Wildlife film crews and game wardens need a camouflaged, battery-powered quadcopter that carries a camera into woodland. We sell such craft, ready to fly, through hire firms and dealers. Two people bring it by car, set it up in a clearing and fly in dry weather. Crews change cameras and propellers themselves, so the usual fittings must suit. Arms, rotor housings and legs should blend with trees. The top of the body should stay cool in the sun and be easy to find in long grass.

| Need | Target or limit |
|---|---|
| Yearly volume | 500 |
| Size class | 850 mm between opposite rotor axes |
| Transport case, inside | 1,050 x 400 x 260 mm |
| Mass ready to fly, without payload | 4.0 kg |
| Payload | 2.5 kg, up to 110 mm tall, clear of the ground |
| Payload fittings | two 10 mm round rods at 155 mm centres; M3 holes on a 45 mm square |
| View from a small camera at the front | 80° across, clear of rotors |
| Full thrust | twice the flying weight with full payload |
| Hover on one charge | 10 minutes, with full payload too |
| Supply | six-cell packs, 22.2 V |
| Propeller mount | two M3 screws 12 mm apart round a 4 mm pilot |
| Landing | level, 1.5 m/s, full payload, no damage |
| Loss of radio | flies home or lands by itself |
| Weather | dry, 0 to 40 °C |
| Works cost, with battery, without camera and transmitter | €1,000 |

**Design reasoning**

**Design decisions**

1. **Lift comes first.** The target mass and payload make 6.5 kg. My weigh-up of the pieces comes to about 4.7 kg empty, so I size for 7.2 kg, or 70.6 N. Twice that over four rotors is 35.3 N each. I design for 36.5 N.

2. **381 mm propellers.** The 850 mm class puts neighbouring rotors 601 mm apart. A 457 mm disc would fit there, but its 228 mm radius would sweep over the front rods, whose outer faces lie 218 mm from the rotor axes, and leave a camera at their ends only 79° of view. At 381 mm, 27 mm stays free.

3. **Motors drive the hubs directly.** I expect 36.5 N at 7,850 rpm and 0.82 N m.
   - At 440 rpm/V a motor gives 0.0217 N m/A, so the peak takes 0.82 / 0.0217 + 1.3 A for the iron = 39 A.
   - Loaded hover needs about 0.42 N m at the front, against 0.5 rated.
   - Thrust plus spring preload puts 36.5 + 14 = 51 N on the lower 5 x 11 x 5 mm bearing.

4. **The body sits forward.** A lens between the rod ends, 296 mm ahead of the rotors' centre, sees 100° between the discs. With the body centred under the rotors it would stand 71 mm further back and see only 76°. Longer rods would restore the view but overhang more. So two short arms (300 mm, pivot to motor) spread from the nose, and two long ones (508 mm) sweep back.

5. **The arms swing to fit the case.** Fixed arms leave the motors 601 mm apart, too wide for 400 mm. Removable arms would mean parting 39 A connectors on every trip. The front arms therefore swing 60° forward and the rear ones 28° inward. Each turns on an M4 bolt. An M4 lock screw, 40 mm out, has one nut for open and one for folded, and spacers stop the swing. At full thrust the lock point takes 36.5 x 508 / 40 = 464 N. The blades fold too. The canopy must come off before folding, which I accept because its notches sit close round the arms.

6. **30 mm arm tubes with 1 mm walls.** At the long arm's sleeve the moment is 36.5 N x 459 mm = 16.8 N m. Over a section modulus of 639 mm³ that is 26 MPa, or about 38 at the lock's holes if the sleeve gave no help, and the motor rises 1.8 mm. A 20 mm tube with the same wall would bend 3.6 times as far.

7. **Aluminium, because of the cost limit.** Carbon would bring the four tubes from about 360 g to 215 g and lighten the plates as well. It costs more, so the target of €1,000 decides against it. The price is mass. Two 2 mm plates of 7075, 36 mm apart, clamp the arm roots.

8. **Battery on top, payload below.** A 46 mm pack under the belly would push the tray below it and leave at most 167 - 46 - 2 - 6 = 113 mm under the tray's socket, where a 110 mm payload needs 17 mm more to land. Instead the pack stands on the lower plate between two bulkheads and rises through the upper plate. The tray's centre is 38 mm behind the rotors' centre. The empty craft balances about 45 mm ahead of it, so the loaded one does at (4.7 x 45 - 2.5 x 38) / 7.2 = 16 mm.

9. **Skids on splayed legs.** A 1.5 m/s landing brings 8.1 J. I estimate 1,220 N on the gear and 295 MPa in the skids, against a yield of about 500. That is 17 g. The tray's overhang then puts 212 N x 83 mm on each rod at its rear hanger: 236 MPa in a 10 mm tube with 1.5 mm walls, so the rods are 7075.

10. **One plug isolates everything.** Four motors at 39 A and 3 A for the rest make about 160 A. The 7 Ah, 30C pack gives 210 A and is fused at 175 A. Its 180 A anti-spark plug goes in from below the belly, so it works with the canopy shut. Supply and signal leads run inside the arm tubes to a 40 A controller in each pod. They pass the pivots on the side that folding slackens, and are tied to posts.

11. **Colour.** Tubes and legs are painted camouflage and the pods are moulded green. The canopy is white, which keeps the electronics cooler and shows in grass. Its white flanks can also be seen from the side.

**Making 500 a year**

- Plates, bulkheads, tray, motor plates, hangers and tray clamps: laser-cut aluminium, tapped or reamed where needed.
- Tubes: sawn and, apart from the rods, drilled.
- Pods, arm sleeves, leg mounts, tees and blades: moulded in PA6-GF30. One pair of pod shells serves all four arms and one tee half serves both sides, which keeps the number of moulds down.
- Canopy: vacuum formed in ASA and routed. An injection mould for a shell 378 mm long would be dear at this volume.
- Hubs and straps: milled. Spacers, posts, bushes and most motor metalwork: turned.
- Skid caps: moulded in EPDM. Pads: die-cut foam. Power board: FR4, etched and fitted.
- Bought: wound stators, magnets, bearings, speed and flight controllers, receiver, satellite module, compass, battery, connectors and fasteners.

**Assembly and service**

1. Press the shaft into the bell and the bearings into the base by their outer rings. Slide the two together over the wave spring and fit the clip.
2. Bond sleeve and tube, pull the leads through, then bond the lock barrel. Close the pod round tube, controller and motor plate.
3. Build the skids, and the rods with their tray. Solder the connectors to the power board.
4. Bolt spacers, board, legs and hangers to the lower plate.
5. Lay in the arms, plug in and tie their leads, stand the bulkheads in their slots, and fit the upper plate, pivots and locks.
6. Add the electronics, battery and propellers, then the canopy. The battery plug goes in last.

Two thumb nuts free the canopy for service. Each blade hangs on one screw.

**Check against the brief**

- Size class: met, 850 mm.
- Case: met, about 943 x 369 x 244 mm folded, with the canopy back on.
- Mass: missed, about 4.7 kg estimated against 4.0. Carbon tubes would take off only 145 g, so this goes to the buyer together with the hover.
- Payload 2.5 kg: to be tested, with rods and hangers under landing load.
- Payload height: met at rest, with 135 mm below the tray's socket. In a 1.5 m/s landing not yet shown: the gear gives about 2 x 8.1 J / 1,220 N = 13 mm and the rods bend 212 x 83² x (83 + 129) / (3 x 71,000 x 373) = 4 mm, which leaves 135 - 110 - 13 - 4 = 8 mm. The grommets' give and the body's tail-down pitch must still come off that; both are to be worked out, then tested by dropping. Legs that held the body 10 mm lower would be 2 mm short. The longer ones are softer, but that costs 13 x ((170 / 159)^1.5 - 1) = 1.4 mm at most. Taller gimbals won't fit, and from about 70 mm ahead of the tray the battery's leads hang down to 105 mm above the ground.
- Payload fittings: met, 10 mm rods at 155 mm and M3 holes on 45 mm.
- Front view: met, 100°.
- Thrust: missed when held level. All four at 36.5 N give 4 x 36.5 / 70.6 = 2.07, but with the balance 16 mm forward the rear pair must throttle back, which leaves 2.068 / (1 + 16 / 300.5) = 1.96. Tray or battery must move back until the loaded craft balances within 10 mm of the rotors' centre, or motors and controllers must give more; then to be tested on a stand. The controllers have only 1 A in hand at 36.5 N.
- Hover: missed with full payload. Ideal power is 140 W a rotor; at half that efficiency the four take 1,120 W, and 80% of 155 Wh lasts 6.6 minutes. Empty, the same sum gives 12.6. Ten minutes loaded needs about 1,120 x (8.1 / 7.2)^1.5 x 10 / 60 / 0.8 = 278 Wh, a pack some 0.9 kg heavier, which brings the craft to 8.1 kg, before any heavier motors, and the thrust down to 146 / 79.5 = 1.8 times the weight. On the present pack's length and width it would be 46 x 278 / 155 = 83 mm tall and stand through the canopy, so bay and canopy must change with it and the fit in the case must be checked again. Question to the buyer: a larger pack with stronger motors and controllers, heavier and dearer, or a shorter hover at 4.7 kg?
- Supply: met, 22.2 V.
- Propeller mount: met, 12 mm and 4 mm.
- Landing: to be tested. One skid end touching first is the hard case for the tees.
- Loss of radio: to be tested. The flight controller has satellite position, compass and barometer.
- Weather: heat to be tested at 40 °C, and at 0 °C whether a cold pack still gives 160 A. The motors are open for cooling and the bearings only shielded, so rain stays excluded.
- Colour: met on arms, pods and legs; the canopy is white for the reasons above.
- Volume: the processes suit 500 a year.
- Cost: not costed; pieces, moulds and labour must be priced against the €1,000 before release. Aluminium, shared mouldings and the formed canopy serve it.

The model below carries the 7 Ah pack. It can't be released until the thrust is put right and the buyer's answer on hover and mass is drawn in.

design.py (build123d, millimetres) builds the pieces and their assembly, and ends with product, the parts list, where each made piece names the folder of its shop programs. Its other words: bodies: what moves as one, the first standing still; joins: how the copies of a body hold; joints: a tree, each at 0 in the pose drawn; after: joints that move first; holds_by: the pair that keeps a setting, or hand, or load; stops: copies that meet at the end of a range; cables: drawn only; order: each copy with the way it comes from, and how far; show: about six seconds of the product at work; comes_out: pulls right out; in_place: wound, tied or threaded where it sits; carries: the load of its use; yearly: how many are made in a year; spec: the ratings, loads, sizes and flows of such a product; drives: what moves each axis; tools: tool points with their payload; balances: it walks, flies, swims or balances. Part 1 of 3:

FILE: design.py
"""Camera quadcopter, 850 mm between motors, with folding blades and arms. +x is forward, +y left."""

import functools
import math
from bisect import bisect
from itertools import accumulate

from build123d import *


# ---- Layout
MOTOR_XY = 300.5  # half the side of the rotors' square
ARM_Z = 187  # leaves 25 mm under a 110 mm payload, of which a landing takes about 17
FRONT_HEADING, REAR_HEADING = 69, 152
FRONT_ARM, REAR_ARM = 300, 508  # pivot to motor
FRONT_FOLD, REAR_FOLD = 60, 28
ROTOR_ANGLES = (20, -20, 61, 119)  # front right, front left, rear left, rear right
SPINS = (1, -1, 1, -1)  # 1 is anticlockwise from above
DRAFT = 1
M3, M4 = 3, 4
M3_CLEAR, M4_CLEAR = 3.4, 4.2
GLUE_GAP = 0.1

PLATE_T = 2
PLATE_GAP, PLATE_CORNER, WINDOW_CORNER = 36, 10, 4
EDGE_BREAK = 0.3  # on both faces of the lower plate
DECK_Z = ARM_Z - PLATE_GAP / 2  # top of the lower plate
BELLY_Z = DECK_Z - PLATE_T
ROOF_Z = DECK_Z + PLATE_GAP  # underside of the upper plate
TOP_Z = ROOF_Z + PLATE_T
LOWER_OUTLINE = [(243, 28), (222, 72), (182, 90), (110, 112), (56, 110), (22, 66), (-62, 49), (-86, 22)]  # left half
UPPER_OUTLINE = [(242, 30), (214, 67), (182, 84), (100, 108), (72, 101), (22, 64), (-62, 47), (-94, 16)]  # left half
LOWER_WINDOWS = [(-34, 0, 32, 44), (6, 0, 32, 44), (50, 0, 40, 44), (92, 0, 22, 30), (150, 0, 32, 30)]  # x, y, length, width
UPPER_WINDOWS = [(157, 32, 32, 10), (157, -32, 32, 10)]  # lead slots
SPACER_D, SPACER_THREAD = 8, 7
TAIL_SPACERS = [(30, 41.5), (-40, 41.5)]
OPEN_STOPS, FOLD_STOPS = (40, 28), (38, 28)  # front and rear stop spacers, from the pivot along the arm

# ---- Arms
TUBE_D = 30
TUBE_WALL = 1
SLEEVE_D, SLEEVE_BACK, SLEEVE_FRONT, SLEEVE_LIP = 35, 9, 49, 2
SLEEVE_H, SLEEVE_PAD_D = 35.8, 16  # at the lock; the pad at the pivot fills the gap between the plates
BUSH_L = 35.6  # shorter than that pad, so that the pivot bolt pinches the sleeve and the arm swings stiffly
SLEEVE_RIBS, SLEEVE_RIB_W, SLEEVE_RIB_L = [(6.5, 17.4), (11.5, 15.8)], 1.8, 22  # offset and height of the ribs
LOCK_X, ROOT_HOLE, TUBE_HOLE, BUSH_D, LOCK_CLEAR = 40, 7, 7.5, 6.92, 4.5
LOCK_LENGTH = 45
INSERT_HOLE, INSERT_KNURL, INSERT_FLANGE_D, INSERT_FLANGE_T = 6, 0.08, 9, 3
TUBE_END, PEG_X, PEG_D, PEG_HOLE, PEG_H = -42, -66, 3.2, 3.5, 2.2  # from the motor axis

# ---- Pods, about the motor axis at the height of the tube's axis
POD_ROWS = [  # x, half width, height, its fullness, depth, its fullness
    (-87, 18, 18, 2, 18, 2),
    (-53, 18, 18, 2, 18, 2),
    (-44, 20.5, 18, 2.1, 18.5, 2.1),
    (-36, 25.5, 17.5, 2.3, 21, 2.2),
    (-26, 31.5, 17, 2.9, 24, 2.4),
    (-14, 35.3, 16.5, 3.8, 26, 2.4),
    (0, 36, 16, 4.2, 26.5, 2.4),
    (14, 34, 16, 3.8, 25, 2.4),
    (26, 28.5, 15.5, 3, 21, 2.4),
    (36, 20.5, 13, 2.5, 15, 2.3),
    (43, 12, 8.5, 2.2, 9, 2.2),
    (46, 6, 4.2, 2.1, 4.4, 2.1),
    (47, 2, 1.4, 2, 1.5, 2),
]
POD_WALL, POD_FLOOR, POD_ROOM = 2.2, 22, (-46, 43)
COLLAR_D, COLLAR_X = 37.6, (-88, -85)
EAR_X, EAR_Y, EAR_D, EAR_H = (-80.5, -50), 20.7, 7, 7
POD_SCREWS = [(31.5, 15.5), (-23, 25.5)]
SCREW_D, SCREW_SINK = 2.5, 5.4
SCREW_L, SCREW_CLEAR, SCREW_PILOT = 14, 2.8, 2  # thread-forming, in the clamping ears
PLATE_SCREW_L, SHELL_INSERT_D, SHELL_INSERT_L = 12, 3.5, 5  # M2.5 through the motor plate, into heat-set inserts that it lies on
SINK_Z, SINK_BOSS_D, INSERT_BOSS_D, BOSS_RIB = 5, 7.6, 7, 1.6
BOSS_CORES = (10.5, 13.5)  # depth of the holes in the front and rear bosses
CLAMP_GAP = 0.3
SEAT_D = 60
VENT_X, VENT_L, VENT_W, VENT_PITCH = 28, 9, 2.4, 5.5
MOUNT_T, MOUNT_EAR_D, MOUNT_HOLE, MOUNT_SPACINGS = 2, 6.6, 10, (19, 30)  # motor plate
ESC_SIZE, ESC_X, PAD_T = (34, 30, 8), -8, 2
ESC_BACK, ESC_FRONT, ESC_Z = ESC_X - ESC_SIZE[0] / 2, ESC_X + ESC_SIZE[0] / 2, POD_WALL - POD_FLOOR + PAD_T + ESC_SIZE[2] / 2

# ---- Motors, at the pods' heights
BASE_D, BASE_T, BASE_PCD, BASE_SHOULDER_D, BASE_BORE = 46, 4, 25, 18, 9.6
AIR_HOLE_D, AIR_HOLE_R = 9, 17
LEAD_BORE, LEAD_LIP, PHASE_D = 7, 1, 2.3  # three 14 AWG phase wires with thin PTFE insulation, side by side in their grommet
BEARING_BORE, BEARING_D, BEARING_W, BEARING_TOP = 5, 11, 5, 21  # 685-ZZ
RACE_D, RACE_PLAY = 7.4, 0.06  # where the bearing's rings meet
TRACK_D, TRACK_W = 6.4, 1.6
STATOR_D, STATOR_H, STATOR_BORE, STATOR_Z, SLOTS = 47, 10, 15, 10.5, 18
YOKE_D, TOOTH_W, SHOE_T, SLOT_OPENING = 28, 2.4, 1.2, 1.6
COIL_W, COIL_END, COIL_R = (4.9, 7.4), 2.2, (14.6, 21.9)  # the coils widen outward and fill the slots
POLES, MAGNET_BORE, MAGNET_H = 24, 47.8, 11
BELL_D, RING_TOP, BELL_RIM, BELL_CROWN, BELL_TOP, BELL_BOSS_D = 55, 25.5, 27.5, 29, 32.5, 18
RING_BORE, RING_Z, BELL_UNDER, BELL_NOSE_D = 52, 9, 23.5, 8
WAVE_BORE, WAVE_D, WAVE_FITTED, WAVE_FREE = 5.4, 7, 1.2, 2  # the wave spring under the bell takes up the stack and preloads the bearings
WAVE_TURNS, WAVE_STRIP = 4, 0.2  # pressed solid, it stops the rotor on the upper bearing, with the spokes clear of the coils
BELL_NOSE_Z = BEARING_TOP + WAVE_FITTED
SHAFT_D = BEARING_BORE - 0.01  # the inner rings slide on it, so that the wave spring can preload them
SHAFT_SHOULDER, PILOT_CLEAR = 29, 4.1  # the shaft is pressed into the bell up to this shoulder
SPOKES, SPOKE_W, SPOKE_ANGLE, WINDOW_R, WINDOW_FILLET = 6, 3, 15, (10.5, 23.5), 1.7
BALANCE_HOLES, BALANCE_D, BALANCE_R, BALANCE_DEPTH = 12, 1.5, 25.3, 1.2
BELL_PRESS, RING_PLAY, BEARING_PRESS = 0.03, 0.05, 0.015
SHAFT_END, PILOT_D, PILOT_H, SHIM_T = -0.5, 4, 5, 0.3
CLIP_T, GROOVE_D, GROOVE_W = 0.7, 4, 0.75  # DIN 6799 clip
CLIP_Z = MOUNT_T - SHIM_T - CLIP_T

# ---- Propellers
PROP_D, HINGE_R, HUB_SCREWS = 381, 24, 12  # two M3 screws at 12 mm round a 4 mm pilot: the usual propeller mount
HUB_W, HUB_EAR_T, BLOCK_L, BLOCK_W, BLOCK_CORNER = 12, 3, 32, 15, 2
STRAP_T, STRAP_WAIST, STRAP_BOSS_D, STRAP_SINK_D, STRAP_SINK = 3.5, 10.5, 15, 7, 1.5
WASHER_T, ROOT_T, ROOT_L, HINGE_HOLE = 0.8, 4.4, 11, 4.2
HINGE_SEAT, HINGE_D, HINGE_L, HINGE_THREAD = PILOT_D, 3.95, 10, 5.5  # shoulder screw; its lock nut sets the blade's friction
FORK = ROOT_T + 2 * WASHER_T
BLADE_Z = BELL_TOP + HUB_EAR_T + FORK / 2
BLADE_ROWS = [  # from the hinge, leading edge, trailing edge, pitch angle, thickness, rise
    (7, 5, -5, 0, 3.4, 0),
    (12, 5.6, -5.8, 2, 3.8, 0),
    (17, 8.5, -10.5, 13, 3.6, 0),
    (21, 10.7, -17.5, 18, 3.3, 0),
    (24, 11, -21.5, 19, 3.1, 0.1),
    (44, 10.4, -19.5, 18, 2.8, 0.4),
    (74, 9.5, -16.2, 14.5, 2.4, 1),
    (114, 8.2, -12, 11.3, 2, 1.6),
    (PROP_D / 2 - HINGE_R, 6.5, -6.8, 8.5, 1.5, 2.5),
]
CAMBER = 0.05  # with the pitch angles, for 36.5 N a rotor at 7850 rpm

# ---- Canopy, left half from tail to nose
RIM_Z, PANEL_STEP, ROOF_SLOPE = 180, 1.6, 0.27
CANOPY_WALL, FLANK_THINNING = 1.7, 0.8  # drawn from 2 mm sheet
CANOPY_ROWS = [  # rim x, y; roof panel's edge x, y; ridge z at that x
    (-118, 0, -96, 0, 217),
    (-112, 25, -88, 13, 221),
    (-92, 46, -71, 24, 228),
    (-58, 59, -45, 32, 234),
    (-26, 68, -18, 37, 238.5),
    (3, 77, 11, 43, 241.5),
    (24, 87, 33, 51, 243),
    (40, 100, 47, 62, 243.8),
    (54, 112, 60, 77, 244),
    (69, 121, 74, 91, 244),
    (89, 126, 89, 97, 243.8),
    (134, 116, 127, 89, 242),
    (183, 101, 172, 69, 237.5),
    (226, 80, 202, 51, 232.5),
    (252, 45, 220, 31, 227),
    (260, 0, 229, 0, 223),
]
SHOULDER = [(0, 0), (0.04, 0.3), (0.14, 0.56), (0.33, 0.77), (0.62, 0.91), (1, 1)]  # share of the way in, and up
NOTCH_D, POST_HOLE = 32, 4.5
OPEN_NOTCH, FOLDED_NOTCHES = 150, (100, 260)  # how far from the pivot they end; front and rear notches for the folded arms
POST_X = (-71, 211)
POST_D, POST_H, STUD_L, STUD_RELIEF, POST_THREAD = 8, 14.5, 9.5, 1.6, 7
CUSHION_T = 2  # rubber washer in the stud's relief: squeezed by a fifth, it keeps the thumb nut tight
DIMPLE_D, DIMPLE_SLOPE = 11, 53
NUT_D, NUT_H, NUT_CHAMFER = 10, 7, 1.5
DIMPLE_Z = TOP_Z + POST_H + STUD_RELIEF + CANOPY_WALL

# ---- Landing gear
LEG_X, SKID_Y, SPLAY = 85, 173, 24
LEG_D, SKID_D, SKID_L = 20, 15, 238
CAP_D, CAP_NECK_D, CAP_L, CAP_ROUND = 23, 17.4, 24, 3
LEG_WALL, SKID_WALL, CAP_END, CAP_GRIP = 1, 1, 4, 0.8
SKID_Z = CAP_D / 2
LEG_SPAN = (BELLY_Z - SKID_Z) / math.cos(math.radians(SPLAY))  # skid axis to lower plate
LEG_Y = SKID_Y - (BELLY_Z - SKID_Z) * math.tan(math.radians(SPLAY))
TEE_L, TEE_H, TEE_WALL, TEE_SEAT, TEE_EAR = 31, 29, 2.3, 9, (14.8, 17)
TEE_PEG_Y, TEE_PEG_X, TEE_PEG_D, TEE_PEG_CORE, TEE_PEG_HOLE = 20, 10.5, 5.2, 2, 5.5  # the pegs carry a landing on one end of the skid
TEE_RELIEF, TEE_BAND_Y = 0.15, 23.5  # the leg's seat is deeper below this band, so that the screws squeeze the skid too
FLANGE_T, FLANGE_R, FLANGE_HOLES = 4, 5, [(-22, -6), (22, -6), (0, -48)]  # from the leg's axis, y outboard
FLANGE_TOE, FLANGE_HEEL = 5, (8, 7)
LEG_RIBS, LEG_RIB_W, LEG_RIB_FOOT, LEG_RIB_SLOPE = [(-7.2, 44), (0, 40), (7.2, 44)], 3.1, 8.5, 34  # x and reach inboard of the leg's axis
LEG_SHOULDER, SPIGOT_END, SPIGOT_CORE_D, LEG_PIN_AT = 9, 40, 11, 17  # down the leg from the plate
LEG_PIN_D, LEG_PIN_PRESS = 3, 0.08

# ---- Payload rails: 10 mm tubes at 155 mm centres, the usual gimbal mount
RAIL_D, RAIL_Y, RAIL_NOSE = 10, 77.5, 296
RAIL_L, RAIL_WALL = 322, 1.5
HANGER_T, HANGER_DROP, HANGER_D, HANGER_FOOT_H, HANGER_SCREWS = 6, 15, 22, 8, (13, 25)  # screws inboard of the rail
GROMMET_SEAT, GROMMET_RIM, GROMMET_LIP, GROMMET_GRIP = 14, 1, 1.5, 0.5
RAIL_Z = BELLY_Z - HANGER_DROP
HANGER_X, CLAMP_X = (45, 174), (-20, 16)
RAIL_COLLAR_D, RAIL_COLLAR_W = 20, 5.5  # clamped between the hangers, against their grommets
CLAMP_D, CLAMP_DROP, CLAMP_SLIT, CLAMP_SCREWS = 16, 9, 4.5, (10, 20)  # pinch screw and foot screw inboard of the rail
TRAY_X, TRAY_Z = -38, RAIL_Z - CLAMP_DROP - PLATE_T  # behind the rotors' centre, where the payload balances the body
TRAY_OUTLINE = [(61, 73), (9, 73), (-30, 34)]  # left half, from the payload's centre
OUTLET_AT, OUTLET_W, OUTLET_ENDS = (12, 20), 7, (-6, 10)  # the payload's socket, which snaps into the tray
OUTLET_SPAN, OUTLET_ARM, OUTLET_BARB, OUTLET_PLAY = 11, 0.8, 0.5, 0.2  # over its latches
TRAY_WINDOW, TRAY_SLOT, TRAY_HOLES = (30, 30), (26, 4, 35), 45

# ---- Electrics
BATTERY_SIZE, BATTERY_X, BATTERY_LEADS_X = (165, 65, 46), 24.5, 94
BATTERY_PAD_SIZE, BATTERY_PAD_X, STOP_PAD_SIZE = (132, 60), 13, (56, 32)
BAY_W, BAY_FRONT, BAY_PLAY = 70, 138, 0.5  # the bay runs on past the front bulkhead, over the arms' plugs
BULKHEAD_X = [BATTERY_X + end * (BATTERY_SIZE[0] / 2 + BAY_PLAY + PAD_T + PLATE_T / 2) for end in (-1, 1)]
BULKHEAD_W, BULKHEAD_EARS, BULKHEAD_CREST = 82, 76, (48, 45)
TAB_Y, TAB_W, TAB_PLAY = 20, 10, 0.2
BELT_X, BELT_W, BELT_T = (-20, 56), 20, 1.2
BOARD_SIZE, BOARD_X, BOARD_HOLES, BOARD_HOLE_D, BOARD_LIFT, BOARD_CORNER = (54, 70, 1.6), 147, 45, 3.2, 4, 3
BOARD_Z = DECK_Z + BOARD_LIFT
BOARD_TOP = BOARD_Z + BOARD_SIZE[2]
CONTROLLER_SIZE, CONTROLLER_X = (50, 36, 13), 163
SOCKETS = [(x, side) for side in (1, -1) for x in (144, 154, 166, 182)]
PLUG_SIZE, PLUG_IN, PLUG_PRESS, SOCKET_Z = (7, 8, 4), 5, 0.04, TOP_Z + PAD_T + 6.5
RECEIVER_SIZE, RECEIVER_AT = (26, 16, 7), (163, -49)
GPS_D, GPS_H, GPS_AT = 36, 9, (70, -58)
COMPASS_SIZE, COMPASS_X = (12, 20, 3.5), -83.5  # at the tail, far from the battery's leads and the board
BOARD_PLUG, BOARD_PLUG_H, PAYLOAD_SOCKET_X = (148.3, 30), 7.5, 159  # JST XH: five ways on the board, four under it
QS8_SIZE, QS8_X, QS8_PINS, QS8_IN, QS8_SHROUD = (25, 25, 13), 143, 12, 10, 1  # under the board, facing down through the belly
QS8_HOLE, XT60_HOLE, PIN_PLAY, PIN_L = 6, 4.5, 0.2, 3  # plated holes in the board, and the sockets' pins in them
QS8_MOUTH = BOARD_Z - QS8_SIZE[0]
XT60_SIZE, XT60_PINS, XT60_IN, XT60_SHROUD, XT60_BASE = (16, 15.7, 8.1), 7.2, 7, 1, 8
ROOT_PLUG_CAP = 5  # turns an arm's supply leads forward, under the upper plate
ROOT_SOCKET_X, ROOT_SOCKET_Y = 133, (8.4, 25.2)  # on the board, for the front and the rear arms
MR60_SIZE, MR60_PINS = (16, 21, 8), 6.6  # with the nose, shroud and base of the XT60
ESC_SOCKETS = (-2, 10, 0)  # across the speed controller: supply and signal at its back, phases at its front
PHASE_LOOP, PHASE_BEND = (3, 9.6, 10), 7.5  # ahead, aside and up in the phase wires' turn, and their bend up to the grommet
BATTERY_LEAD_D = 6.5  # 8 AWG
SUPPLY_D, SIGNAL_D, LEAD_ASIDE = 3.2, 1.8, 8  # an arm's leads, and how far beside the pivot they pass
LEAD_HEIGHTS = (3.3, 0, 5.9)  # plus, minus and signal over the tube's axis
LEAD_POST_D, LEAD_POST_H, FRONT_LEAD_POST, REAR_LEAD_POST = 6, 30, (178, 0), (166, 40)
TIE_W, TIE_T, TIE_HOLE_D = 2.5, 1, 3
TIE_HOLES = (PLATE_GAP / 2 - (SUPPLY_D + TIE_T) / 2, PLATE_GAP / 2 + LEAD_HEIGHTS[2] + (SIGNAL_D + TIE_T) / 2)

LOW = (Align.CENTER, Align.CENTER, Align.MIN)
HIGH = (Align.CENTER, Align.CENTER, Align.MAX)


def tan(degrees):
    return math.tan(math.radians(degrees))


def both_sides(points):
    return [(x, side * y) for x, y in points for side in (1, -1)]


def evenly(rows, count):
    """Rows at even steps, on curves that pass through the given ones and never overshoot them."""
    steps = [math.hypot(b[0] - a[0], max(abs(b[1] - a[1]), abs(b[2] - a[2]))) for a, b in zip(rows, rows[1:])]
    rates = [[(v - u) / h for u, v in zip(a, b)] for a, b, h in zip(rows, rows[1:], steps)]
    slopes = [rates[0], *([2 * p * q / (p + q) if p * q > 0 else 0 for p, q in zip(a, b)] for a, b in zip(rates, rates[1:])), rates[-1]]
    run, out = [0, *accumulate(steps)], []
    for i in range(count):
        s = run[-1] * i / (count - 1)
        k = min(bisect(run, s), len(steps)) - 1
        t, h = (s - run[k]) / steps[k], steps[k]
        out.append([(1 + 2 * t) * (1 - t) ** 2 * a + t * (1 - t) ** 2 * h * p + t * t * (3 - 2 * t) * b + t * t * (t - 1) * h * q
                    for a, b, p, q in zip(rows[k], rows[k + 1], slopes[k], slopes[k + 1])])
    return out


def turned(profile):
    """The section of a piece turned about z, from (radius, z) corners."""
    with BuildSketch(Plane.XZ) as section:
        Polygon(*profile, align=None)
    return section.sketch


def pin(d, z0, z1, draft=DRAFT):
    """A drafted round that is d across at z0 and narrows toward z1."""
    plane = Plane((0, 0, z0), z_dir=(0, 0, math.copysign(1, z1 - z0)))
    return Solid.make_cone(d / 2, d / 2 - abs(z1 - z0) * tan(draft), abs(z1 - z0), plane)


# ---- Where things stand
HEADINGS = (-FRONT_HEADING, FRONT_HEADING, REAR_HEADING, -REAR_HEADING)
MOTORS = [(MOTOR_XY, -MOTOR_XY), (MOTOR_XY, MOTOR_XY), (-MOTOR_XY, MOTOR_XY), (-MOTOR_XY, -MOTOR_XY)]
FOLDS = (FRONT_FOLD, -FRONT_FOLD, REAR_FOLD, -REAR_FOLD)
PODS = [Location((*at, ARM_Z), (0, 0, heading)) for at, heading in zip(MOTORS, HEADINGS)]
ROOTS = [pod * Pos(-length, 0, 0) for pod, length in zip(PODS, (FRONT_ARM, FRONT_ARM, REAR_ARM, REAR_ARM))]
ROTORS = [Location((*at, ARM_Z), (0, 0, angle)) for at, angle in zip(MOTORS, ROTOR_ANGLES)]
HINGES = [rotor * Rot(0, 0, turn) * Pos(HINGE_R, 0, BLADE_Z) for rotor in ROTORS for turn in (0, 180)]
GEARS = [Location((LEG_X, 0, 0), (0, 0, turn)) for turn in (0, 180)]  # y points outboard
SKIDS = [gear * Location((0, SKID_Y, SKID_Z), (SPLAY, 0, 0)) for gear in GEARS]  # z runs up the leg
TEES = [skid * Rot(0, 0, turn) * Rot(90, 0, 0) for skid in SKIDS for turn in (0, 180)]


def point(place, x=0, y=0, z=0):
    return tuple((place * Pos(x, y, z)).position)


def way(place, x=0, y=0, z=0):
    return tuple(Vector(point(place, x, y, z)) - place.position)


def stop_spacer(arm, folded):
    """The spacer that the sleeve's flank meets at one end of its swing."""
    along = (FOLD_STOPS if folded else OPEN_STOPS)[arm // 2]
    aside = math.copysign((SLEEVE_D + SPACER_D) / 2, FOLDS[arm] if folded else -FOLDS[arm])
    return point(ROOTS[arm] * Rot(0, 0, FOLDS[arm] * folded), along, aside)[:2]


def hanger_places(stations, hanging):
    """Eyes with their feet inboard: hangers up against the frame, clamps down against the tray."""
    return [Plane((x, side * RAIL_Y, RAIL_Z), x_dir=(0, -side, 0), z_dir=(-side * hanging, 0, 0)).location
            for x in stations for side in (1, -1)]


def foot_holes(stations, screws):
    return both_sides([(x, RAIL_Y - inboard) for x in stations for inboard in screws])


SPACERS = [stop_spacer(arm, folded) for folded in (0, 1) for arm in range(4)] + both_sides(TAIL_SPACERS)
PIVOTS = [point(root)[:2] for root in ROOTS]
LOCKS = [point(root * Rot(0, 0, fold * folded), LOCK_X)[:2] for folded in (0, 1) for root, fold in zip(ROOTS, FOLDS)]  # open, then folded
LEG_BOLTS = [point(gear, x, LEG_Y + y)[:2] for gear in GEARS for x, y in FLANGE_HOLES]
BOARD_BOLTS = both_sides([(BOARD_X + end * BOARD_HOLES / 2, BOARD_HOLES / 2) for end in (-1, 1)])
LEAD_POSTS = [FRONT_LEAD_POST, *both_sides([REAR_LEAD_POST])]
LEAD_POST_PLACES = [Location((*at, DECK_Z), (0, 0, turn)) for at, turn in zip(LEAD_POSTS, (0, 90, 90))]
HANGERS, CLAMPS = hanger_places(HANGER_X, 1), hanger_places(CLAMP_X, -1)
RAIL_COLLARS = both_sides([(x + end * (HANGER_T / 2 + GROMMET_LIP + RAIL_COLLAR_W / 2), RAIL_Y) for x, end in zip(HANGER_X, (1, -1))])
BULKHEADS = [Plane((x, 0, DECK_Z), x_dir=(0, facing, 0), z_dir=(facing, 0, 0)).location for x, facing in zip(BULKHEAD_X, (1, -1))]  # z faces the battery
ROOT_SOCKETS = [Plane((ROOT_SOCKET_X, math.copysign(ROOT_SOCKET_Y[a // 2], y), BOARD_TOP + XT60_BASE), x_dir=(0, 0, 1), z_dir=(-math.copysign(1, y), 0, 0)).location
                for a, (x, y) in enumerate(MOTORS)]  # x points up, and y outboard
BATTERY_SOCKET = Location((QS8_X, 0, QS8_MOUTH), (0, -90, 0))
EARS = both_sides([(x, EAR_Y) for x in EAR_X])


# ---- Centre frame
def plate_outline(half, corner=PLATE_CORNER):
    with BuildSketch() as outline:
        Polygon(*half, *[(x, -y) for x, y in reversed(half)], align=None)
        fillet(outline.vertices(), corner)
    return outline.sketch


def lower_plate_outline():
    """Rim, windows and strap slots: the edges that hands, leads and straps meet."""
    with BuildSketch() as outline:
        add(plate_outline(LOWER_OUTLINE))
        for x, y, length, width in LOWER_WINDOWS:
            with Locations((x, y)):
                RectangleRounded(length, width, WINDOW_CORNER, mode=Mode.SUBTRACT)
        with Locations(*both_sides([(x, BATTERY_SIZE[1] / 2 + BELT_T / 2) for x in BELT_X])):
            SlotOverall(BELT_W + 5, 3.6, mode=Mode.SUBTRACT)
    return outline.sketch


def make_lower_plate():
    with BuildPart() as plate:
        extrude(lower_plate_outline(), PLATE_T, dir=(0, 0, 1))
        chamfer(plate.edges().filter_by(Plane.XY), EDGE_BREAK)
        with Locations(*both_sides([(x, TAB_Y) for x in BULKHEAD_X])):
            Box(PLATE_T + TAB_PLAY, TAB_W + TAB_PLAY, PLATE_T, align=LOW, mode=Mode.SUBTRACT)
        with Locations(*SPACERS, *LEG_BOLTS, *BOARD_BOLTS, *foot_holes(HANGER_X, HANGER_SCREWS), *LEAD_POSTS):
            Hole(M3_CLEAR / 2)
        with Locations(*PIVOTS):
            Hole(M4_CLEAR / 2)
        with Locations(*LOCKS):
            Hole(INSERT_HOLE / 2)
    return plate.part


def battery_bay():
    """The opening in the upper plate, with notches for the bulkheads' ears."""
    with BuildSketch() as bay:
        with Locations((BULKHEAD_X[0], 0)):
            Rectangle(BAY_FRONT - BULKHEAD_X[0], BAY_W, align=(Align.MIN, Align.CENTER))
        fillet(bay.vertices().group_by(Axis.X)[-1], WINDOW_CORNER)
        with Locations(*[(x, 0) for x in BULKHEAD_X]):
            Rectangle(PLATE_T + TAB_PLAY, BULKHEAD_EARS + TAB_PLAY)
    return bay.sketch


def make_upper_plate():
    with BuildPart() as plate:
        with BuildSketch():
            add(plate_outline(UPPER_OUTLINE))
            add(battery_bay(), mode=Mode.SUBTRACT)
            for x, y, length, width in UPPER_WINDOWS:
                with Locations((x, y)):
                    RectangleRounded(length, width, WINDOW_CORNER, mode=Mode.SUBTRACT)
        extrude(amount=PLATE_T)
        with Locations(*SPACERS, *[(x, 0) for x in POST_X]):
            Hole(M3_CLEAR / 2)
        with Locations(*PIVOTS, *BOARD_BOLTS[2:]):  # pivots, and the driver's way to the board's front bolts
            Hole(M4_CLEAR / 2)
        with Locations(*LOCKS):
            Hole(LOCK_CLEAR / 2)
    return plate.part


def make_bulkhead():
    """The battery's end stop: its tabs stand in the lower plate, its ears in the upper one, which lies on its shoulders."""
    standing = (Align.CENTER, Align.MIN)
    with BuildPart() as bulkhead:
        with BuildSketch() as outline:
            Rectangle(BULKHEAD_W, PLATE_GAP, align=standing)
            Rectangle(BULKHEAD_EARS, PLATE_GAP + PLATE_T, align=standing)
            Rectangle(*BULKHEAD_CREST, align=standing)
            fillet(outline.vertices().group_by(Axis.Y)[-1], WINDOW_CORNER)
            with Locations((-TAB_Y, -PLATE_T), (TAB_Y, -PLATE_T)):
                Rectangle(TAB_W, PLATE_T, align=standing)
            chamfer(outline.vertices().group_by(Axis.Y)[0], 0.5)
        extrude(amount=PLATE_T / 2, both=True)
    return bulkhead.part


def make_spacer():
    with BuildPart() as spacer:
        Cylinder(SPACER_D / 2, PLATE_GAP, align=LOW)
        chamfer(spacer.edges().filter_by(GeomType.CIRCLE), 0.3)
        with Locations(Plane.XY.offset(PLATE_GAP), Plane.YX):
            tapped_hole(M3, 0.5, SPACER_THREAD)
    return spacer.part


def make_lead_post():
    with BuildPart() as post:
        Cylinder(LEAD_POST_D / 2, LEAD_POST_H, align=LOW)
        chamfer(post.edges().filter_by(GeomType.CIRCLE), 0.3)
        with Locations(Plane.YX):
            tapped_hole(M3, 0.5, SPACER_THREAD)
        with Locations(Plane.XZ), Locations(*[(0, z) for z in TIE_HOLES]):
            Hole(TIE_HOLE_D / 2)
    return post.part


def tapped_hole(d, pitch, depth):
    """A blind thread down from the present places, with its tap drill three pitches deeper."""
    core = (d - pitch) / 2
    floor = -depth - 3 * pitch
    section = Face(Wire.make_polygon([(r, 0, z) for r, z in [(0, 0), (d / 2, 0), (d / 2, -depth), (core, -depth), (core, floor), (0, floor - core * tan(31))]]))
    add(Solid.revolve(section, 360, Axis.Z), mode=Mode.SUBTRACT)


def make_canopy_post():
    with BuildPart() as post:
        r, stud, top = POST_D / 2, M4 / 2, POST_H + STUD_L
        revolve(turned([(0, 0), (r - 0.3, 0), (r, 0.3), (r, POST_H - 0.3), (r - 0.3, POST_H), (stud - 0.5, POST_H), (stud - 0.5, POST_H + STUD_RELIEF),
                        (stud, POST_H + STUD_RELIEF), (stud, top - 0.5), (stud - 0.5, top), (0, top)]))
        with Locations(Plane.YX):
            tapped_hole(M3, 0.5, POST_THREAD)
    return post.part


def make_thumb_nut():
    with BuildPart() as nut:
        r = NUT_D / 2
        revolve(turned([(M4 / 2, 0), (r - 0.3, 0), (r, 0.3), (r, NUT_H - NUT_CHAMFER), (r - NUT_CHAMFER, NUT_H), (M4 / 2, NUT_H)]))
    return nut.part


# ---- Canopy
def canopy_form(wall):
    """The solid under the canopy's outer face (wall = 0) or under its inner face."""
    def inset(points, by):
        ring = [(points[1][0], -points[1][1]), *points, (points[-2][0], -points[-2][1])]
        runs = [(Vector(p) - Vector(a)).normalized() + (Vector(b) - Vector(p)).normalized() for a, p, b in zip(ring, ring[1:], ring[2:])]
        return [Vector(p) + Vector(run.Y, -run.X).normalized() * by for p, run in zip(points, runs)]

    def lifted(points, heights):
        return [Vector(p.X, p.Y, z) for p, z in zip(points, heights)]

    def curve(points, side):
        return Edge.make_spline([Vector(p.X, side * p.Y, p.Z) for p in points], parameters=knots)

    plan, panel = [row[:2] for row in CANOPY_ROWS], [row[2:4] for row in CANOPY_ROWS]
    knots = [0, *accumulate(math.dist(a[:4], b[:4]) for a, b in zip(CANOPY_ROWS, CANOPY_ROWS[1:]))]
    crown = [row[4] - wall for row in CANOPY_ROWS]
    eaves = [z - ROOF_SLOPE * y for z, (x, y) in zip(crown, panel)]
    rim = lifted(inset(plan, wall * FLANK_THINNING), [RIM_Z] * len(plan))
    foot = lifted(inset(panel, wall / 5 - PANEL_STEP), [z - PANEL_STEP for z in eaves])
    edge = lifted(inset(panel, wall / 5), eaves)
    ridge = curve([Vector(p.X, 0, z) for p, z in zip(edge, crown)], 1)
    rings = [[Vector(a.X + (b.X - a.X) * inward, a.Y + (b.Y - a.Y) * inward, a.Z + (b.Z - a.Z) * up) for a, b in zip(rim, foot)] for inward, up in SHOULDER]
    faces = [Face(Wire([curve(rim, 1), curve(rim, -1)]))]
    for side in (1, -1):
        faces += Shell.make_loft([Wire([curve(ring, side)]) for ring in rings]).faces()
        faces += [Face.make_surface_from_curves(curve(foot, side), curve(edge, side)), Face.make_surface_from_curves(curve(edge, side), ridge)]
    with BuildPart() as form:
        add(Solid(Shell(faces)).fix())
        with Locations(*[(x, 0, DIMPLE_Z - wall) for x in POST_X]):
            floor = DIMPLE_D / 2 + wall * tan(45 - DIMPLE_SLOPE / 2)
            Cone(floor, floor + 20 * tan(DIMPLE_SLOPE), 20, align=LOW, mode=Mode.SUBTRACT)
    return form.part


def make_canopy():
    with BuildPart() as canopy:
        add(canopy_form(0))
        add(canopy_form(CANOPY_WALL), mode=Mode.SUBTRACT)
        for a, root in enumerate(ROOTS):
            for swing, end in ((0, OPEN_NOTCH), (FOLDS[a], FOLDED_NOTCHES[a // 2])):
                with BuildSketch(Plane(root * Rot(0, 0, swing) * Plane.YZ.location).offset(LOCK_X)):
                    with Locations((0, -NOTCH_D / 2)):
                        SlotCenterToCenter(NOTCH_D, NOTCH_D, rotation=90)
                extrude(amount=end - LOCK_X, mode=Mode.SUBTRACT)
        with Locations(*[(x, 0, DIMPLE_Z) for x in POST_X]):
            Hole(POST_HOLE / 2, 5)
    return canopy.part


# ---- Arms
def arm_tube(length):
    with BuildPart() as tube:
        with BuildSketch(Plane.YZ.offset(SLEEVE_LIP - SLEEVE_BACK)):
            Circle(TUBE_D / 2)
            Circle(TUBE_D / 2 - TUBE_WALL, mode=Mode.SUBTRACT)
        extrude(amount=length + TUBE_END + SLEEVE_BACK - SLEEVE_LIP)
        with Locations((0, 0), (LOCK_X, 0)):
            Hole(TUBE_HOLE / 2)
        with Locations((length + PEG_X, 0)):
            Hole(PEG_HOLE / 2)
    return tube.part


def make_front_tube():
    return arm_tube(FRONT_ARM)


def make_rear_tube():
    return arm_tube(REAR_ARM)


def sleeve_blank():
    """The root sleeve's outside: a barrel with two pads and ribs on each face."""
    with BuildPart() as blank:
        lean = SLEEVE_D / 2 * tan(DRAFT)
        with BuildSketch():
            Polygon((-SLEEVE_BACK, 0), (SLEEVE_FRONT, 0), (SLEEVE_FRONT - lean, SLEEVE_D / 2), (lean - SLEEVE_BACK, SLEEVE_D / 2), align=None)
        revolve(axis=Axis.X)
        for side in (1, -1):
            for x, height in ((0, PLATE_GAP), (LOCK_X, SLEEVE_H)):
                with Locations((x, 0)):
                    add(pin(SLEEVE_PAD_D, side * 10, side * height / 2, 2))
            for offset, height in SLEEVE_RIBS:
                with BuildSketch(Plane.XY.offset(side * 10)):
                    with Locations(*both_sides([(LOCK_X / 2, offset)])):
                        Rectangle(SLEEVE_RIB_L, SLEEVE_RIB_W)
                extrude(amount=height - 10, dir=(0, 0, side), taper=DRAFT)
    return blank.part


def make_root_sleeve():
    with BuildPart() as sleeve:
        add(sleeve_blank())
        with Locations(Plane.YZ.offset(SLEEVE_FRONT)):
            CounterBoreHole(TUBE_D / 2 - TUBE_WALL, TUBE_D / 2 + GLUE_GAP, SLEEVE_FRONT + SLEEVE_BACK - SLEEVE_LIP)
            Cone(TUBE_D / 2, TUBE_D / 2 + 1, 1, align=HIGH, mode=Mode.SUBTRACT)
        with Locations((0, 0), (LOCK_X, 0)):
            Hole(ROOT_HOLE / 2)
    return sleeve.part


def make_pivot_bush():
    with BuildPart() as bush:
        Cylinder(BUSH_D / 2, BUSH_L, align=LOW)
        chamfer(bush.edges().filter_by(GeomType.CIRCLE), 0.3)
        Hole(M4_CLEAR / 2)
    return bush.part


def make_lock_barrel():
    with BuildPart() as barrel:
        Cylinder(BUSH_D / 2, SLEEVE_H, align=LOW)
        chamfer(barrel.edges().filter_by(GeomType.CIRCLE), 0.3)
        Hole(LOCK_CLEAR / 2)
    return barrel.part


# ---- Pods. Both shells are built dome up, with the parting at z = 0.
def arch(x, half, high, fullness, base, lean):
    """A section across the pod: a superellipse that leans in from the parting by its draft."""
    turns = [k * math.pi / 400 for k in range(401)]
    rise = [abs(math.sin(t)) ** (2 / fullness) if 0 < k < 400 else 0 for k, t in enumerate(turns)]
    fine = [Vector(x, (half - lean * high * r) * math.copysign(abs(math.cos(t)) ** (2 / fullness), math.cos(t)), base + (high - base) * r) for t, r in zip(turns, rise)]
    run = [0, *accumulate((b - a).length for a, b in zip(fine, fine[1:]))]
    spots = [(bisect(run, s := run[-1] * k / 12) - 1, s) for k in range(1, 12)]
    points = [fine[0], *(fine[i] + (fine[i + 1] - fine[i]) * ((s - run[i]) / (run[i + 1] - run[i])) for i, s in spots), fine[-1]]
    ways = [Vector(0, -lean, up).normalized() * (run[-1] / 12) for up in (1, -1)]
    return Wire([Edge.make_spline(points, ways, parameters=list(range(13)), scale=False), Edge.make_line(fine[-1], fine[0])])


def pod_loft(upper, wall):
    rows = evenly([(x, half, *(rest[:2] if upper else rest[2:])) for x, half, *rest in POD_ROWS], 32)
    sections = []
    for before, (x, half, high, fullness), after in zip([rows[0], *rows], rows, [*rows[1:], rows[-1]]):
        wide, tall = (math.hypot(1, (after[i] - before[i]) / (after[0] - before[0])) for i in (1, 2))
        if not wall or POD_ROOM[0] <= x <= POD_ROOM[1]:
            sections.append(arch(x, half - wall * wide, high - wall * tall, fullness, -0.5 * bool(wall), tan(1.5) * min(wide, 4)))
    return Solid.make_loft(sections)


@functools.cache
def pod_outside(upper):
    """A shell as a solid: head, sleeve, collar and ears, with the holes that are seen from outside."""
    with BuildPart() as outside:
        add(pod_loft(upper, 0))
        with BuildSketch():
            (back, front), lean = COLLAR_X, COLLAR_D / 2 * tan(DRAFT)
            Polygon((back, 0), (front, 0), (front - lean, COLLAR_D / 2), (back + lean, COLLAR_D / 2), align=None)
        revolve(axis=Axis.X, revolution_arc=180)
        with BuildSketch():
            with Locations(*[(x, 0) for x in EAR_X]):
                SlotCenterToCenter(2 * EAR_Y, EAR_D, rotation=90)
        extrude(amount=EAR_H, taper=DRAFT)
        if upper:
            split(bisect_by=Plane.XY.offset(CLAMP_GAP))  # the seam stays open, so that the screws squeeze tube and motor plate
            with Locations(*EARS):
                Hole(SCREW_CLEAR / 2, EAR_H + 1)
            with Locations(*both_sides(POD_SCREWS)):
                Hole(SCREW_CLEAR / 2, SINK_Z + 1)
                add(pin(SCREW_SINK + 0.3, 20, SINK_Z, 0.6), mode=Mode.SUBTRACT)
            add(pin(SEAT_D + 0.2, 20, 8), mode=Mode.SUBTRACT)
        else:
            split(bisect_by=Plane.XY.offset(POD_FLOOR), keep=Keep.BOTTOM)
            with Locations(*EARS):
                add(pin(SCREW_PILOT - 0.05, EAR_H + 1, -1, -0.5), mode=Mode.SUBTRACT)
            with BuildSketch(Plane.XY.offset(POD_FLOOR + 1)):  # cooling slots
                with Locations((VENT_X, 0)), GridLocations(0, VENT_PITCH, 1, 3):
                    SlotOverall(VENT_L, VENT_W)
            extrude(amount=-15, taper=DRAFT, mode=Mode.SUBTRACT)
    return outside.part


@functools.cache
def pod_inside(upper):
    """The room in a shell: the hollow head and the tube's seat, less bosses and peg."""
    with BuildPart() as inside:
        add(pod_loft(upper, POD_WALL))
        if not upper:
            split(bisect_by=Plane.XY.offset(POD_FLOOR - POD_WALL), keep=Keep.BOTTOM)
        with BuildSketch(Plane.YZ.offset(COLLAR_X[0] - 4)):
            Circle(TUBE_D / 2)
        extrude(amount=TUBE_END + 2 - COLLAR_X[0] + 4)
        with Locations((PEG_X, 0)):
            add(pin(PEG_D + 0.03, TUBE_D / 2 + 0.5, TUBE_D / 2 - PEG_H, 2), mode=Mode.SUBTRACT)
        for x, y in both_sides(POD_SCREWS):
            outward = math.degrees(math.atan2(y, x))
            with BuildSketch(Plane.XY.offset(MOUNT_T if upper else 0)):
                with Locations(Location((x, y), outward)):
                    if upper:
                        SlotCenterPoint((5, 0), (10, 0), SINK_BOSS_D)
                    else:
                        Circle(INSERT_BOSS_D / 2)
                        Rectangle(12, BOSS_RIB, align=(Align.MIN, Align.CENTER))
            extrude(amount=22, taper=-0.6, mode=Mode.SUBTRACT)
        if not upper:
            for at, depth in zip(POD_SCREWS, BOSS_CORES):
                with Locations(*both_sides([at])):
                    add(pin(SHELL_INSERT_D, -0.3, depth, 0.5))
    return inside.part


def make_pod_top():
    with BuildPart() as shell:
        add(pod_outside(True))
        add(pod_inside(True), mode=Mode.SUBTRACT)
    return shell.part


def make_pod_bottom():
    with BuildPart() as shell:
        add(pod_outside(False))
        add(pod_inside(False), mode=Mode.SUBTRACT)
    return shell.part


def make_motor_plate():
    with BuildPart() as plate:
        with BuildSketch() as outline:
            Circle(SEAT_D / 2)
            for x, y in both_sides(POD_SCREWS):
                SlotCenterPoint((x * 0.85, y * 0.85), (x, y), MOUNT_EAR_D)
            fillet([v for v in outline.vertices() if abs(math.hypot(v.X, v.Y) - SEAT_D / 2) < 0.01 and abs(v.Y) > 1], 2)
            Circle(MOUNT_HOLE / 2, mode=Mode.SUBTRACT)
            with PolarLocations(sum(MOUNT_SPACINGS) / 4, 4, 45):
                SlotCenterToCenter((MOUNT_SPACINGS[1] - MOUNT_SPACINGS[0]) / 2, M3_CLEAR, mode=Mode.SUBTRACT)
            with PolarLocations(AIR_HOLE_R, 4):
                Circle(AIR_HOLE_D / 2, mode=Mode.SUBTRACT)
            with Locations(*both_sides(POD_SCREWS)):
                Circle(SCREW_CLEAR / 2, mode=Mode.SUBTRACT)
        extrude(amount=MOUNT_T)
    return plate.part


# ---- Motor
def make_motor_base():
    flange, seat, post = MOUNT_T + BASE_T, (BEARING_D - BEARING_PRESS) / 2, STATOR_BORE / 2 - 0.02
    with BuildPart() as base:
        revolve(turned([(seat + 0.3, MOUNT_T), (BASE_D / 2 - 0.3, MOUNT_T), (BASE_D / 2, MOUNT_T + 0.3), (BASE_D / 2, flange - 0.3), (BASE_D / 2 - 0.3, flange),
                        (BASE_SHOULDER_D / 2, flange), (BASE_SHOULDER_D / 2, STATOR_Z), (post, STATOR_Z), (post, BEARING_TOP - 0.4), (post - 0.4, BEARING_TOP),
                        (seat + 0.3, BEARING_TOP), (seat, BEARING_TOP - 0.3), (seat, BEARING_TOP - BEARING_W), (BASE_BORE / 2, BEARING_TOP - BEARING_W),
                        (BASE_BORE / 2, MOUNT_T + BEARING_W), (seat, MOUNT_T + BEARING_W), (seat, MOUNT_T + 0.3)]))
        with PolarLocations(AIR_HOLE_R, 4):
            Hole(AIR_HOLE_D / 2)
        with PolarLocations(BASE_PCD / 2, 4, 45):
            Hole(M3 / 2)
    return base.part


def make_stator():
    with BuildPart() as stator:
        with BuildSketch():
            Circle(STATOR_D / 2)
            Circle(STATOR_D / 2 - SHOE_T, mode=Mode.SUBTRACT)
            with PolarLocations(STATOR_D / 2, SLOTS, 180 / SLOTS):
                Rectangle(4, SLOT_OPENING, mode=Mode.SUBTRACT)
            with PolarLocations(0, SLOTS):
                Rectangle(STATOR_D / 2 - SHOE_T / 2, TOOTH_W, align=(Align.MIN, Align.CENTER))
            Circle(YOKE_D / 2)
            Circle(STATOR_BORE / 2, mode=Mode.SUBTRACT)
        extrude(amount=STATOR_H)
    return stator.part


def make_winding():
    with BuildPart() as coil:
        for radius, width in zip(COIL_R, COIL_W):
            with BuildSketch(Plane.YZ.offset(radius)):
                with Locations((0, STATOR_H / 2)):
                    SlotOverall(STATOR_H + 2 * COIL_END, width, rotation=90)
        loft()
        Box(STATOR_D, TOOTH_W, STATOR_H, align=LOW, mode=Mode.SUBTRACT)
    with BuildPart() as winding:
        with PolarLocations(0, SLOTS):
            add(coil.part)
        revolve(turned([(COIL_R[0] + 1, -COIL_END - 0.5), (COIL_R[1] - 2, -COIL_END - 0.5), (COIL_R[1] - 2, -1), (COIL_R[0] + 1, -1)]))  # links between the coils
    return winding.part


def make_magnet_ring():
    with BuildPart() as magnets:
        with BuildSketch():
            Circle(RING_BORE / 2 - 0.03)
            Circle(MAGNET_BORE / 2, mode=Mode.SUBTRACT)
            with PolarLocations(MAGNET_BORE / 2, POLES):
                Rectangle(3, 1, mode=Mode.SUBTRACT)
        extrude(amount=MAGNET_H)
    return magnets.part


def make_flux_ring():
    with BuildPart() as ring:
        inner, outer = RING_BORE / 2, BELL_D / 2
        revolve(turned([(inner + 0.3, RING_Z), (outer - 0.3, RING_Z), (outer, RING_Z + 0.3), (outer, RING_TOP), (inner + 0.3, RING_TOP), (inner, RING_TOP - 0.3), (inner, RING_Z + 0.3)]))
    return ring.part

def bell_windows():
    with BuildSketch() as windows:
        Circle(WINDOW_R[1])
        Circle(WINDOW_R[0], mode=Mode.SUBTRACT)
        with PolarLocations(0, SPOKES, SPOKE_ANGLE):
            Rectangle(BELL_D / 2, SPOKE_W, align=(Align.MIN, Align.CENTER), mode=Mode.SUBTRACT)
        fillet(windows.vertices(), WINDOW_FILLET)
    return windows.sketch


def make_bell():
    bore, clear, spigot, rim, boss = (SHAFT_D - BELL_PRESS) / 2, PILOT_CLEAR / 2, (RING_BORE - RING_PLAY) / 2, BELL_D / 2, BELL_BOSS_D / 2
    with BuildPart() as bell:
        revolve(turned([(bore + 0.2, BELL_NOSE_Z), (BELL_NOSE_D / 2, BELL_NOSE_Z), (BELL_NOSE_D / 2, BELL_UNDER), (spigot - 0.3, BELL_UNDER), (spigot, BELL_UNDER + 0.3),
                        (spigot, RING_TOP), (rim, RING_TOP), (rim, BELL_RIM - 0.4), (rim - 0.4, BELL_RIM), (WINDOW_R[1], BELL_RIM), (boss, BELL_CROWN), (boss, BELL_TOP),
                        (clear + 0.3, BELL_TOP), (clear, BELL_TOP - 0.3), (clear, SHAFT_SHOULDER), (bore, SHAFT_SHOULDER), (bore, BELL_NOSE_Z + 0.2)]))
        extrude(bell_windows(), BELL_TOP + 1, dir=(0, 0, 1), mode=Mode.SUBTRACT)
        with Locations((0, 0, BELL_RIM)), PolarLocations(BALANCE_R, BALANCE_HOLES):
            Hole(BALANCE_D / 2, BALANCE_DEPTH)
        with PolarLocations(HUB_SCREWS / 2, 2):
            Hole(M3 / 2, BELL_TOP + 1)
    return bell.part


def make_motor_shaft():
    r, pilot, groove, top = SHAFT_D / 2, PILOT_D / 2 - 0.02, CLIP_Z + GROOVE_W, BELL_TOP + PILOT_H
    with BuildPart() as shaft:
        revolve(turned([(0, SHAFT_END), (r - 0.3, SHAFT_END), (r, SHAFT_END + 0.3), (r, CLIP_Z), (GROOVE_D / 2, CLIP_Z), (GROOVE_D / 2, groove), (r, groove),
                        (r, SHAFT_SHOULDER - 0.2), (r - 0.2, SHAFT_SHOULDER), (pilot, SHAFT_SHOULDER), (pilot, top - 0.4), (pilot - 0.4, top), (0, top)]))
    return shaft.part


# ---- Propeller
def hub_outline():
    with BuildSketch() as outline:
        SlotCenterToCenter(2 * HINGE_R, HUB_W)
        RectangleRounded(BLOCK_L, BLOCK_W, BLOCK_CORNER)
        fillet([v for v in outline.vertices() if abs(abs(v.X) - BLOCK_L / 2) < 1], 3.5)
    return outline.sketch


def make_hub():
    with BuildPart() as hub:
        extrude(hub_outline(), HUB_EAR_T + FORK)
        with BuildSketch(Plane.XY.offset(HUB_EAR_T)):
            Rectangle(PROP_D, PROP_D)
            RectangleRounded(BLOCK_L, BLOCK_W, BLOCK_CORNER, mode=Mode.SUBTRACT)
        extrude(amount=FORK, mode=Mode.SUBTRACT)
        Hole(PILOT_D / 2)
        with PolarLocations(HINGE_R, 2):
            Hole(HINGE_SEAT / 2)
        with PolarLocations(HUB_SCREWS / 2, 2):
            Hole(M3_CLEAR / 2)
    return hub.part


def strap_outline():
    with BuildSketch() as outline:
        Rectangle(2 * HINGE_R, STRAP_WAIST)
        SlotCenterToCenter(HUB_SCREWS, STRAP_BOSS_D)
        with PolarLocations(HINGE_R, 2):
            Circle(HUB_W / 2)
        fillet([v for v in outline.vertices() if abs(abs(v.Y) - STRAP_WAIST / 2) < 0.01], 4)
    return outline.sketch


def make_hub_strap():
    with BuildPart() as strap:
        extrude(strap_outline(), STRAP_T)
        with Locations((HUB_SCREWS / 2, 0, STRAP_T), (-HUB_SCREWS / 2, 0, STRAP_T)):
            CounterBoreHole(M3_CLEAR / 2, STRAP_SINK_D / 2, STRAP_SINK)
        with Locations((HINGE_R, 0, STRAP_T), (-HINGE_R, 0, STRAP_T)):
            CounterBoreHole(HINGE_SEAT / 2, STRAP_SINK_D / 2, STRAP_SINK)
    return strap.part


def blade_stations():
    """Sections close together at the shoulder, wider apart toward the tip."""
    rows = evenly(BLADE_ROWS, 65)
    return [rows[k] for k in (0, 1, 2, 3, 4, 5, 6, 7, 8, 9, 10, 11, 12, 14, 17, 21, 26, 32, 39, 47, 55, 64)]


def chord_point(station, share, hand):
    """A point of a section's camber line: share runs from -1 at the trailing edge to 1 at the leading edge."""
    x, lead, trail, pitch, thickness, rise = station
    y = (lead + trail) / 2 + (lead - trail) / 2 * share
    return Vector(x, hand * y, rise + y * tan(pitch) + CAMBER * (lead - trail) * min(pitch / 10, 1) * (1 - share * share))


def blade(hand):
    sections = []
    for station in blade_stations():
        turns = [math.radians(90 + 18 * k) for k in range(21)]
        points = [chord_point(station, math.cos(t), hand) + Vector(0, 0, station[4] / 2 * math.sin(t) * (1 + 0.25 * math.cos(t))) for t in turns]
        seam = (points[1] - points[-2]) / 2
        halves = [Edge.make_spline(points[:11], [seam, (points[11] - points[9]) / 2], parameters=list(range(11)), scale=False),
                  Edge.make_spline(points[10:], [(points[11] - points[9]) / 2, seam], parameters=list(range(11)), scale=False)]
        sections.append(Wire(halves))
    with BuildPart() as part:
        with BuildSketch():
            Circle(HUB_W / 2)
            Rectangle(ROOT_L, HUB_W, align=(Align.MIN, Align.CENTER))
        extrude(amount=ROOT_T / 2, both=True)
        add(Solid.make_loft(sections))
        Hole(HINGE_HOLE / 2)
    return part.part


def make_anticlockwise_blade():
    return blade(1)


def make_clockwise_blade():
    return blade(-1)


def blade_swing():
    """How far a blade folds before its root meets a corner of the hub's block."""
    x, y = BLOCK_L / 2 - BLOCK_CORNER - HINGE_R, BLOCK_W / 2 - BLOCK_CORNER
    return round(math.degrees(math.atan2(y, x) - math.asin((HUB_W / 2 + BLOCK_CORNER) / math.hypot(x, y))), 1)


# ---- Landing gear
def leg_flange_plane():
    """The underside of the lower plate, seen from the leg mount, whose z runs up the leg."""
    return Plane(Rot(-SPLAY, 0, 0))


def leg_ribs():
    """Gussets from the boss to the flange's inboard toe, which carry the splayed leg's moment."""
    with BuildPart() as ribs:
        with BuildSketch(Plane.XY.offset(-LEG_RIB_FOOT)):
            for x, reach in LEG_RIBS:
                with Locations((x, 0)):
                    Rectangle(LEG_RIB_W, reach, align=(Align.CENTER, Align.MAX))
        extrude(amount=30, taper=-0.6)
        split(bisect_by=Plane(Location((0, -LEG_D / 2, -LEG_RIB_FOOT), (-LEG_RIB_SLOPE, 0, 0))))
    return ribs.part


def leg_mount_blank():
    plane, seat = leg_flange_plane(), LEG_D - 2 * LEG_WALL - 2 * GLUE_GAP
    faces = []
    for depth, lean in ((0, 0), (FLANGE_T / math.cos(math.radians(SPLAY)), 0.2)):
        with BuildSketch(Plane(Pos(0, 0, -depth) * plane.location)) as outline:
            half = [(FLANGE_TOE, FLANGE_HOLES[2][1]), FLANGE_HOLES[1], FLANGE_HEEL]
            Polygon(*half, *[(-x, y) for x, y in reversed(half)], align=None)
            offset(amount=FLANGE_R - lean)
        faces.append(outline.sketch.face())
    with BuildPart() as mount:
        add(pin(LEG_D + 0.3, 6, -LEG_SHOULDER, 0.6))
        add(pin(seat, -LEG_SHOULDER, -SPIGOT_END, 0.6))
        chamfer(mount.edges().sort_by(Axis.Z)[0], 0.6)
        add(leg_ribs())
        split(bisect_by=plane.offset(-1), keep=Keep.BOTTOM)
        loft(faces)
    return mount.part


def leg_mount_core():
    return pin(SPIGOT_CORE_D + 0.5, 6, 2.5 - SPIGOT_END, 0.6)


def make_leg_mount():
    with BuildPart() as mount:
        add(leg_mount_blank())
        add(leg_mount_core(), mode=Mode.SUBTRACT)
        with Locations(leg_flange_plane()), Locations(*FLANGE_HOLES):
            Hole(M3_CLEAR / 2, FLANGE_T + 1)
        with Locations(Plane.YZ), Locations((0, -LEG_PIN_AT)):
            Hole(LEG_PIN_D / 2)
    return mount.part


def make_leg():
    with BuildPart() as leg:
        with BuildSketch(Plane.XY.offset(TEE_SEAT)):
            Circle(LEG_D / 2)
            Circle(LEG_D / 2 - LEG_WALL, mode=Mode.SUBTRACT)
        extrude(amount=LEG_SPAN - LEG_SHOULDER - TEE_SEAT)
        with Locations(Plane.XZ), Locations((0, TEE_PEG_Y)):
            Hole(TEE_PEG_HOLE / 2)
        with Locations(Plane.YZ), Locations((0, LEG_SPAN - LEG_PIN_AT)):
            Hole(LEG_PIN_D / 2)
    return leg.part


def make_skid():
    with BuildPart() as skid:
        with BuildSketch(Plane.YZ):
            Circle(SKID_D / 2)
            Circle(SKID_D / 2 - SKID_WALL, mode=Mode.SUBTRACT)
        extrude(amount=SKID_L / 2, both=True)
        with Locations(Plane.XZ), GridLocations(2 * TEE_PEG_X, 0, 2, 1):
            Hole(TEE_PEG_HOLE / 2)
    return skid.part


def tee_outside():
    """Half a tee as a solid: the skid lies along x, the leg along y, and the parting at z = 0."""
    skid, leg = SKID_D / 2 + TEE_WALL, LEG_D / 2 + TEE_WALL
    with BuildPart() as outside:
        with BuildSketch():
            Polygon((-TEE_L / 2, 0), (TEE_L / 2, 0), (TEE_L / 2 - 0.2, skid), (0.2 - TEE_L / 2, skid), align=None)
        revolve(axis=Axis.X)
        with BuildSketch():
            Polygon((0, 0), (skid - 1, 0), (leg, TEE_SEAT - 2), (leg, TEE_H - 0.3), (0, TEE_H), align=None)
        revolve(axis=Axis.Y)
        with BuildSketch():
            with Locations((0, TEE_EAR[1])):
                SlotCenterToCenter(2 * TEE_EAR[0], EAR_D)
        extrude(amount=EAR_H, taper=DRAFT)
        split(bisect_by=Plane.XY.offset(CLAMP_GAP / 2))
        with Locations(TEE_EAR):
            Hole(SCREW_CLEAR / 2, EAR_H + 1)
        with Locations((-TEE_EAR[0], TEE_EAR[1])):
            add(pin(SCREW_PILOT - 0.05, EAR_H + 1, -1, -0.5), mode=Mode.SUBTRACT)
    return outside.part


def tee_inside():
    with BuildPart() as inside:
        Cylinder(SKID_D / 2, TEE_L + 8, rotation=(0, 90, 0))
        with BuildSketch():
            Polygon((0, 1), (SKID_D / 2 - 2, 1), (LEG_D / 2 - LEG_WALL, TEE_SEAT - 0.05), (LEG_D / 2, TEE_SEAT), (LEG_D / 2, TEE_H + 4), (0, TEE_H + 4), align=None)
        revolve(axis=Axis.Y)
        with BuildSketch(Plane.ZX.offset(TEE_SEAT)):
            with Locations((TEE_RELIEF, 0)):
                Circle(LEG_D / 2)
        extrude(amount=TEE_BAND_Y - TEE_SEAT)
        for at, seat in (((0, TEE_PEG_Y), LEG_D / 2), ((TEE_PEG_X, 0), SKID_D / 2), ((-TEE_PEG_X, 0), SKID_D / 2)):
            with Locations(at):
                add(pin(TEE_PEG_D + 0.03, seat + 0.5, seat - PEG_H, 2), mode=Mode.SUBTRACT)
                add(pin(TEE_PEG_CORE, seat - PEG_H, seat, 2))
    return inside.part


def make_tee_half():
    with BuildPart() as tee:
        add(tee_outside())
        add(tee_inside(), mode=Mode.SUBTRACT)
    return tee.part


def cap_outside():
    with BuildPart() as cap:
        Cone(CAP_NECK_D / 2, CAP_D / 2, CAP_L - CAP_ROUND, align=LOW)
        with BuildSketch(Plane.XZ):
            with BuildLine():
                shoulder = (CAP_D / 2, CAP_L - CAP_ROUND)
                Polyline(shoulder, (0, CAP_L - CAP_ROUND), (0, CAP_L), (CAP_D / 2 - CAP_ROUND, CAP_L))
                RadiusArc((CAP_D / 2 - CAP_ROUND, CAP_L), shoulder, CAP_ROUND)
            make_face()
        revolve()
    return cap.part


def make_skid_cap():
    with BuildPart() as cap:
        add(cap_outside())
        Cylinder((SKID_D - CAP_GRIP) / 2, CAP_L - CAP_END, align=LOW, mode=Mode.SUBTRACT)
        Cone(SKID_D / 2 + 0.1, SKID_D / 2 - 0.9, 1, align=LOW, mode=Mode.SUBTRACT)
    return cap.part


# ---- Payload rails
def make_rail():
    with BuildPart() as rail:
        with BuildSketch(Plane.YZ):
            Circle(RAIL_D / 2)
            Circle(RAIL_D / 2 - RAIL_WALL, mode=Mode.SUBTRACT)
        extrude(amount=RAIL_L)
    return rail.part


def hanger_outline():
    """An eye round the rail, and a foot that reaches inboard (+x)."""
    toe, under = HANGER_SCREWS[1] + 4, HANGER_DROP - HANGER_FOOT_H - 1
    with BuildSketch() as outline:
        Circle(HANGER_D / 2)
        Polygon((0, 0), (HANGER_D / 2 - 3, -6), (HANGER_D, under), (toe, under), (toe, HANGER_DROP), (5, HANGER_DROP), (-5, 8), align=None)
        fillet([v for v in outline.vertices() if v.X > HANGER_D - 1 or v.Y > HANGER_DROP - 1], 1.5)
        Circle(GROMMET_SEAT / 2, mode=Mode.SUBTRACT)
    return outline.sketch


def make_hanger():
    with BuildPart() as hanger:
        extrude(hanger_outline(), HANGER_T / 2, both=True)
        with Locations(Plane.ZX.offset(HANGER_DROP)), Locations(*[(0, x) for x in HANGER_SCREWS]):
            tapped_hole(M3, 0.5, HANGER_FOOT_H - 1)
    return hanger.part


def clamp_outline(bore):
    """A slit eye round the rail: the foot (+y) stands on the tray, and the pinch screw draws the jaw toward it."""
    jaw, toe = (x + 4 for x in CLAMP_SCREWS)
    with BuildSketch() as outline:
        Polygon((0, -CLAMP_D / 2), (jaw, -CLAMP_D / 2), (jaw, 0), (toe, 0), (toe, CLAMP_DROP), (3, CLAMP_DROP), (0, CLAMP_D / 2), align=None)
        Circle(CLAMP_D / 2)
        Rectangle(toe, CLAMP_SLIT, align=(Align.MIN, Align.CENTER), mode=Mode.SUBTRACT)
        fillet([v for v in outline.vertices() if v.X > jaw - 1], 1)
        Circle(bore / 2, mode=Mode.SUBTRACT)
    return outline.sketch


def make_tray_clamp():
    pinch, foot = CLAMP_SCREWS
    with BuildPart() as clamp:
        extrude(clamp_outline(RAIL_D), HANGER_T / 2, both=True)
        with Locations(Plane.ZX.offset(CLAMP_DROP)):
            with Locations((0, pinch), (0, foot)):
                Hole(M3 / 2, CLAMP_DROP + CLAMP_D)
            with Locations((0, pinch)):
                Hole(M3_CLEAR / 2, CLAMP_DROP)
    return clamp.part
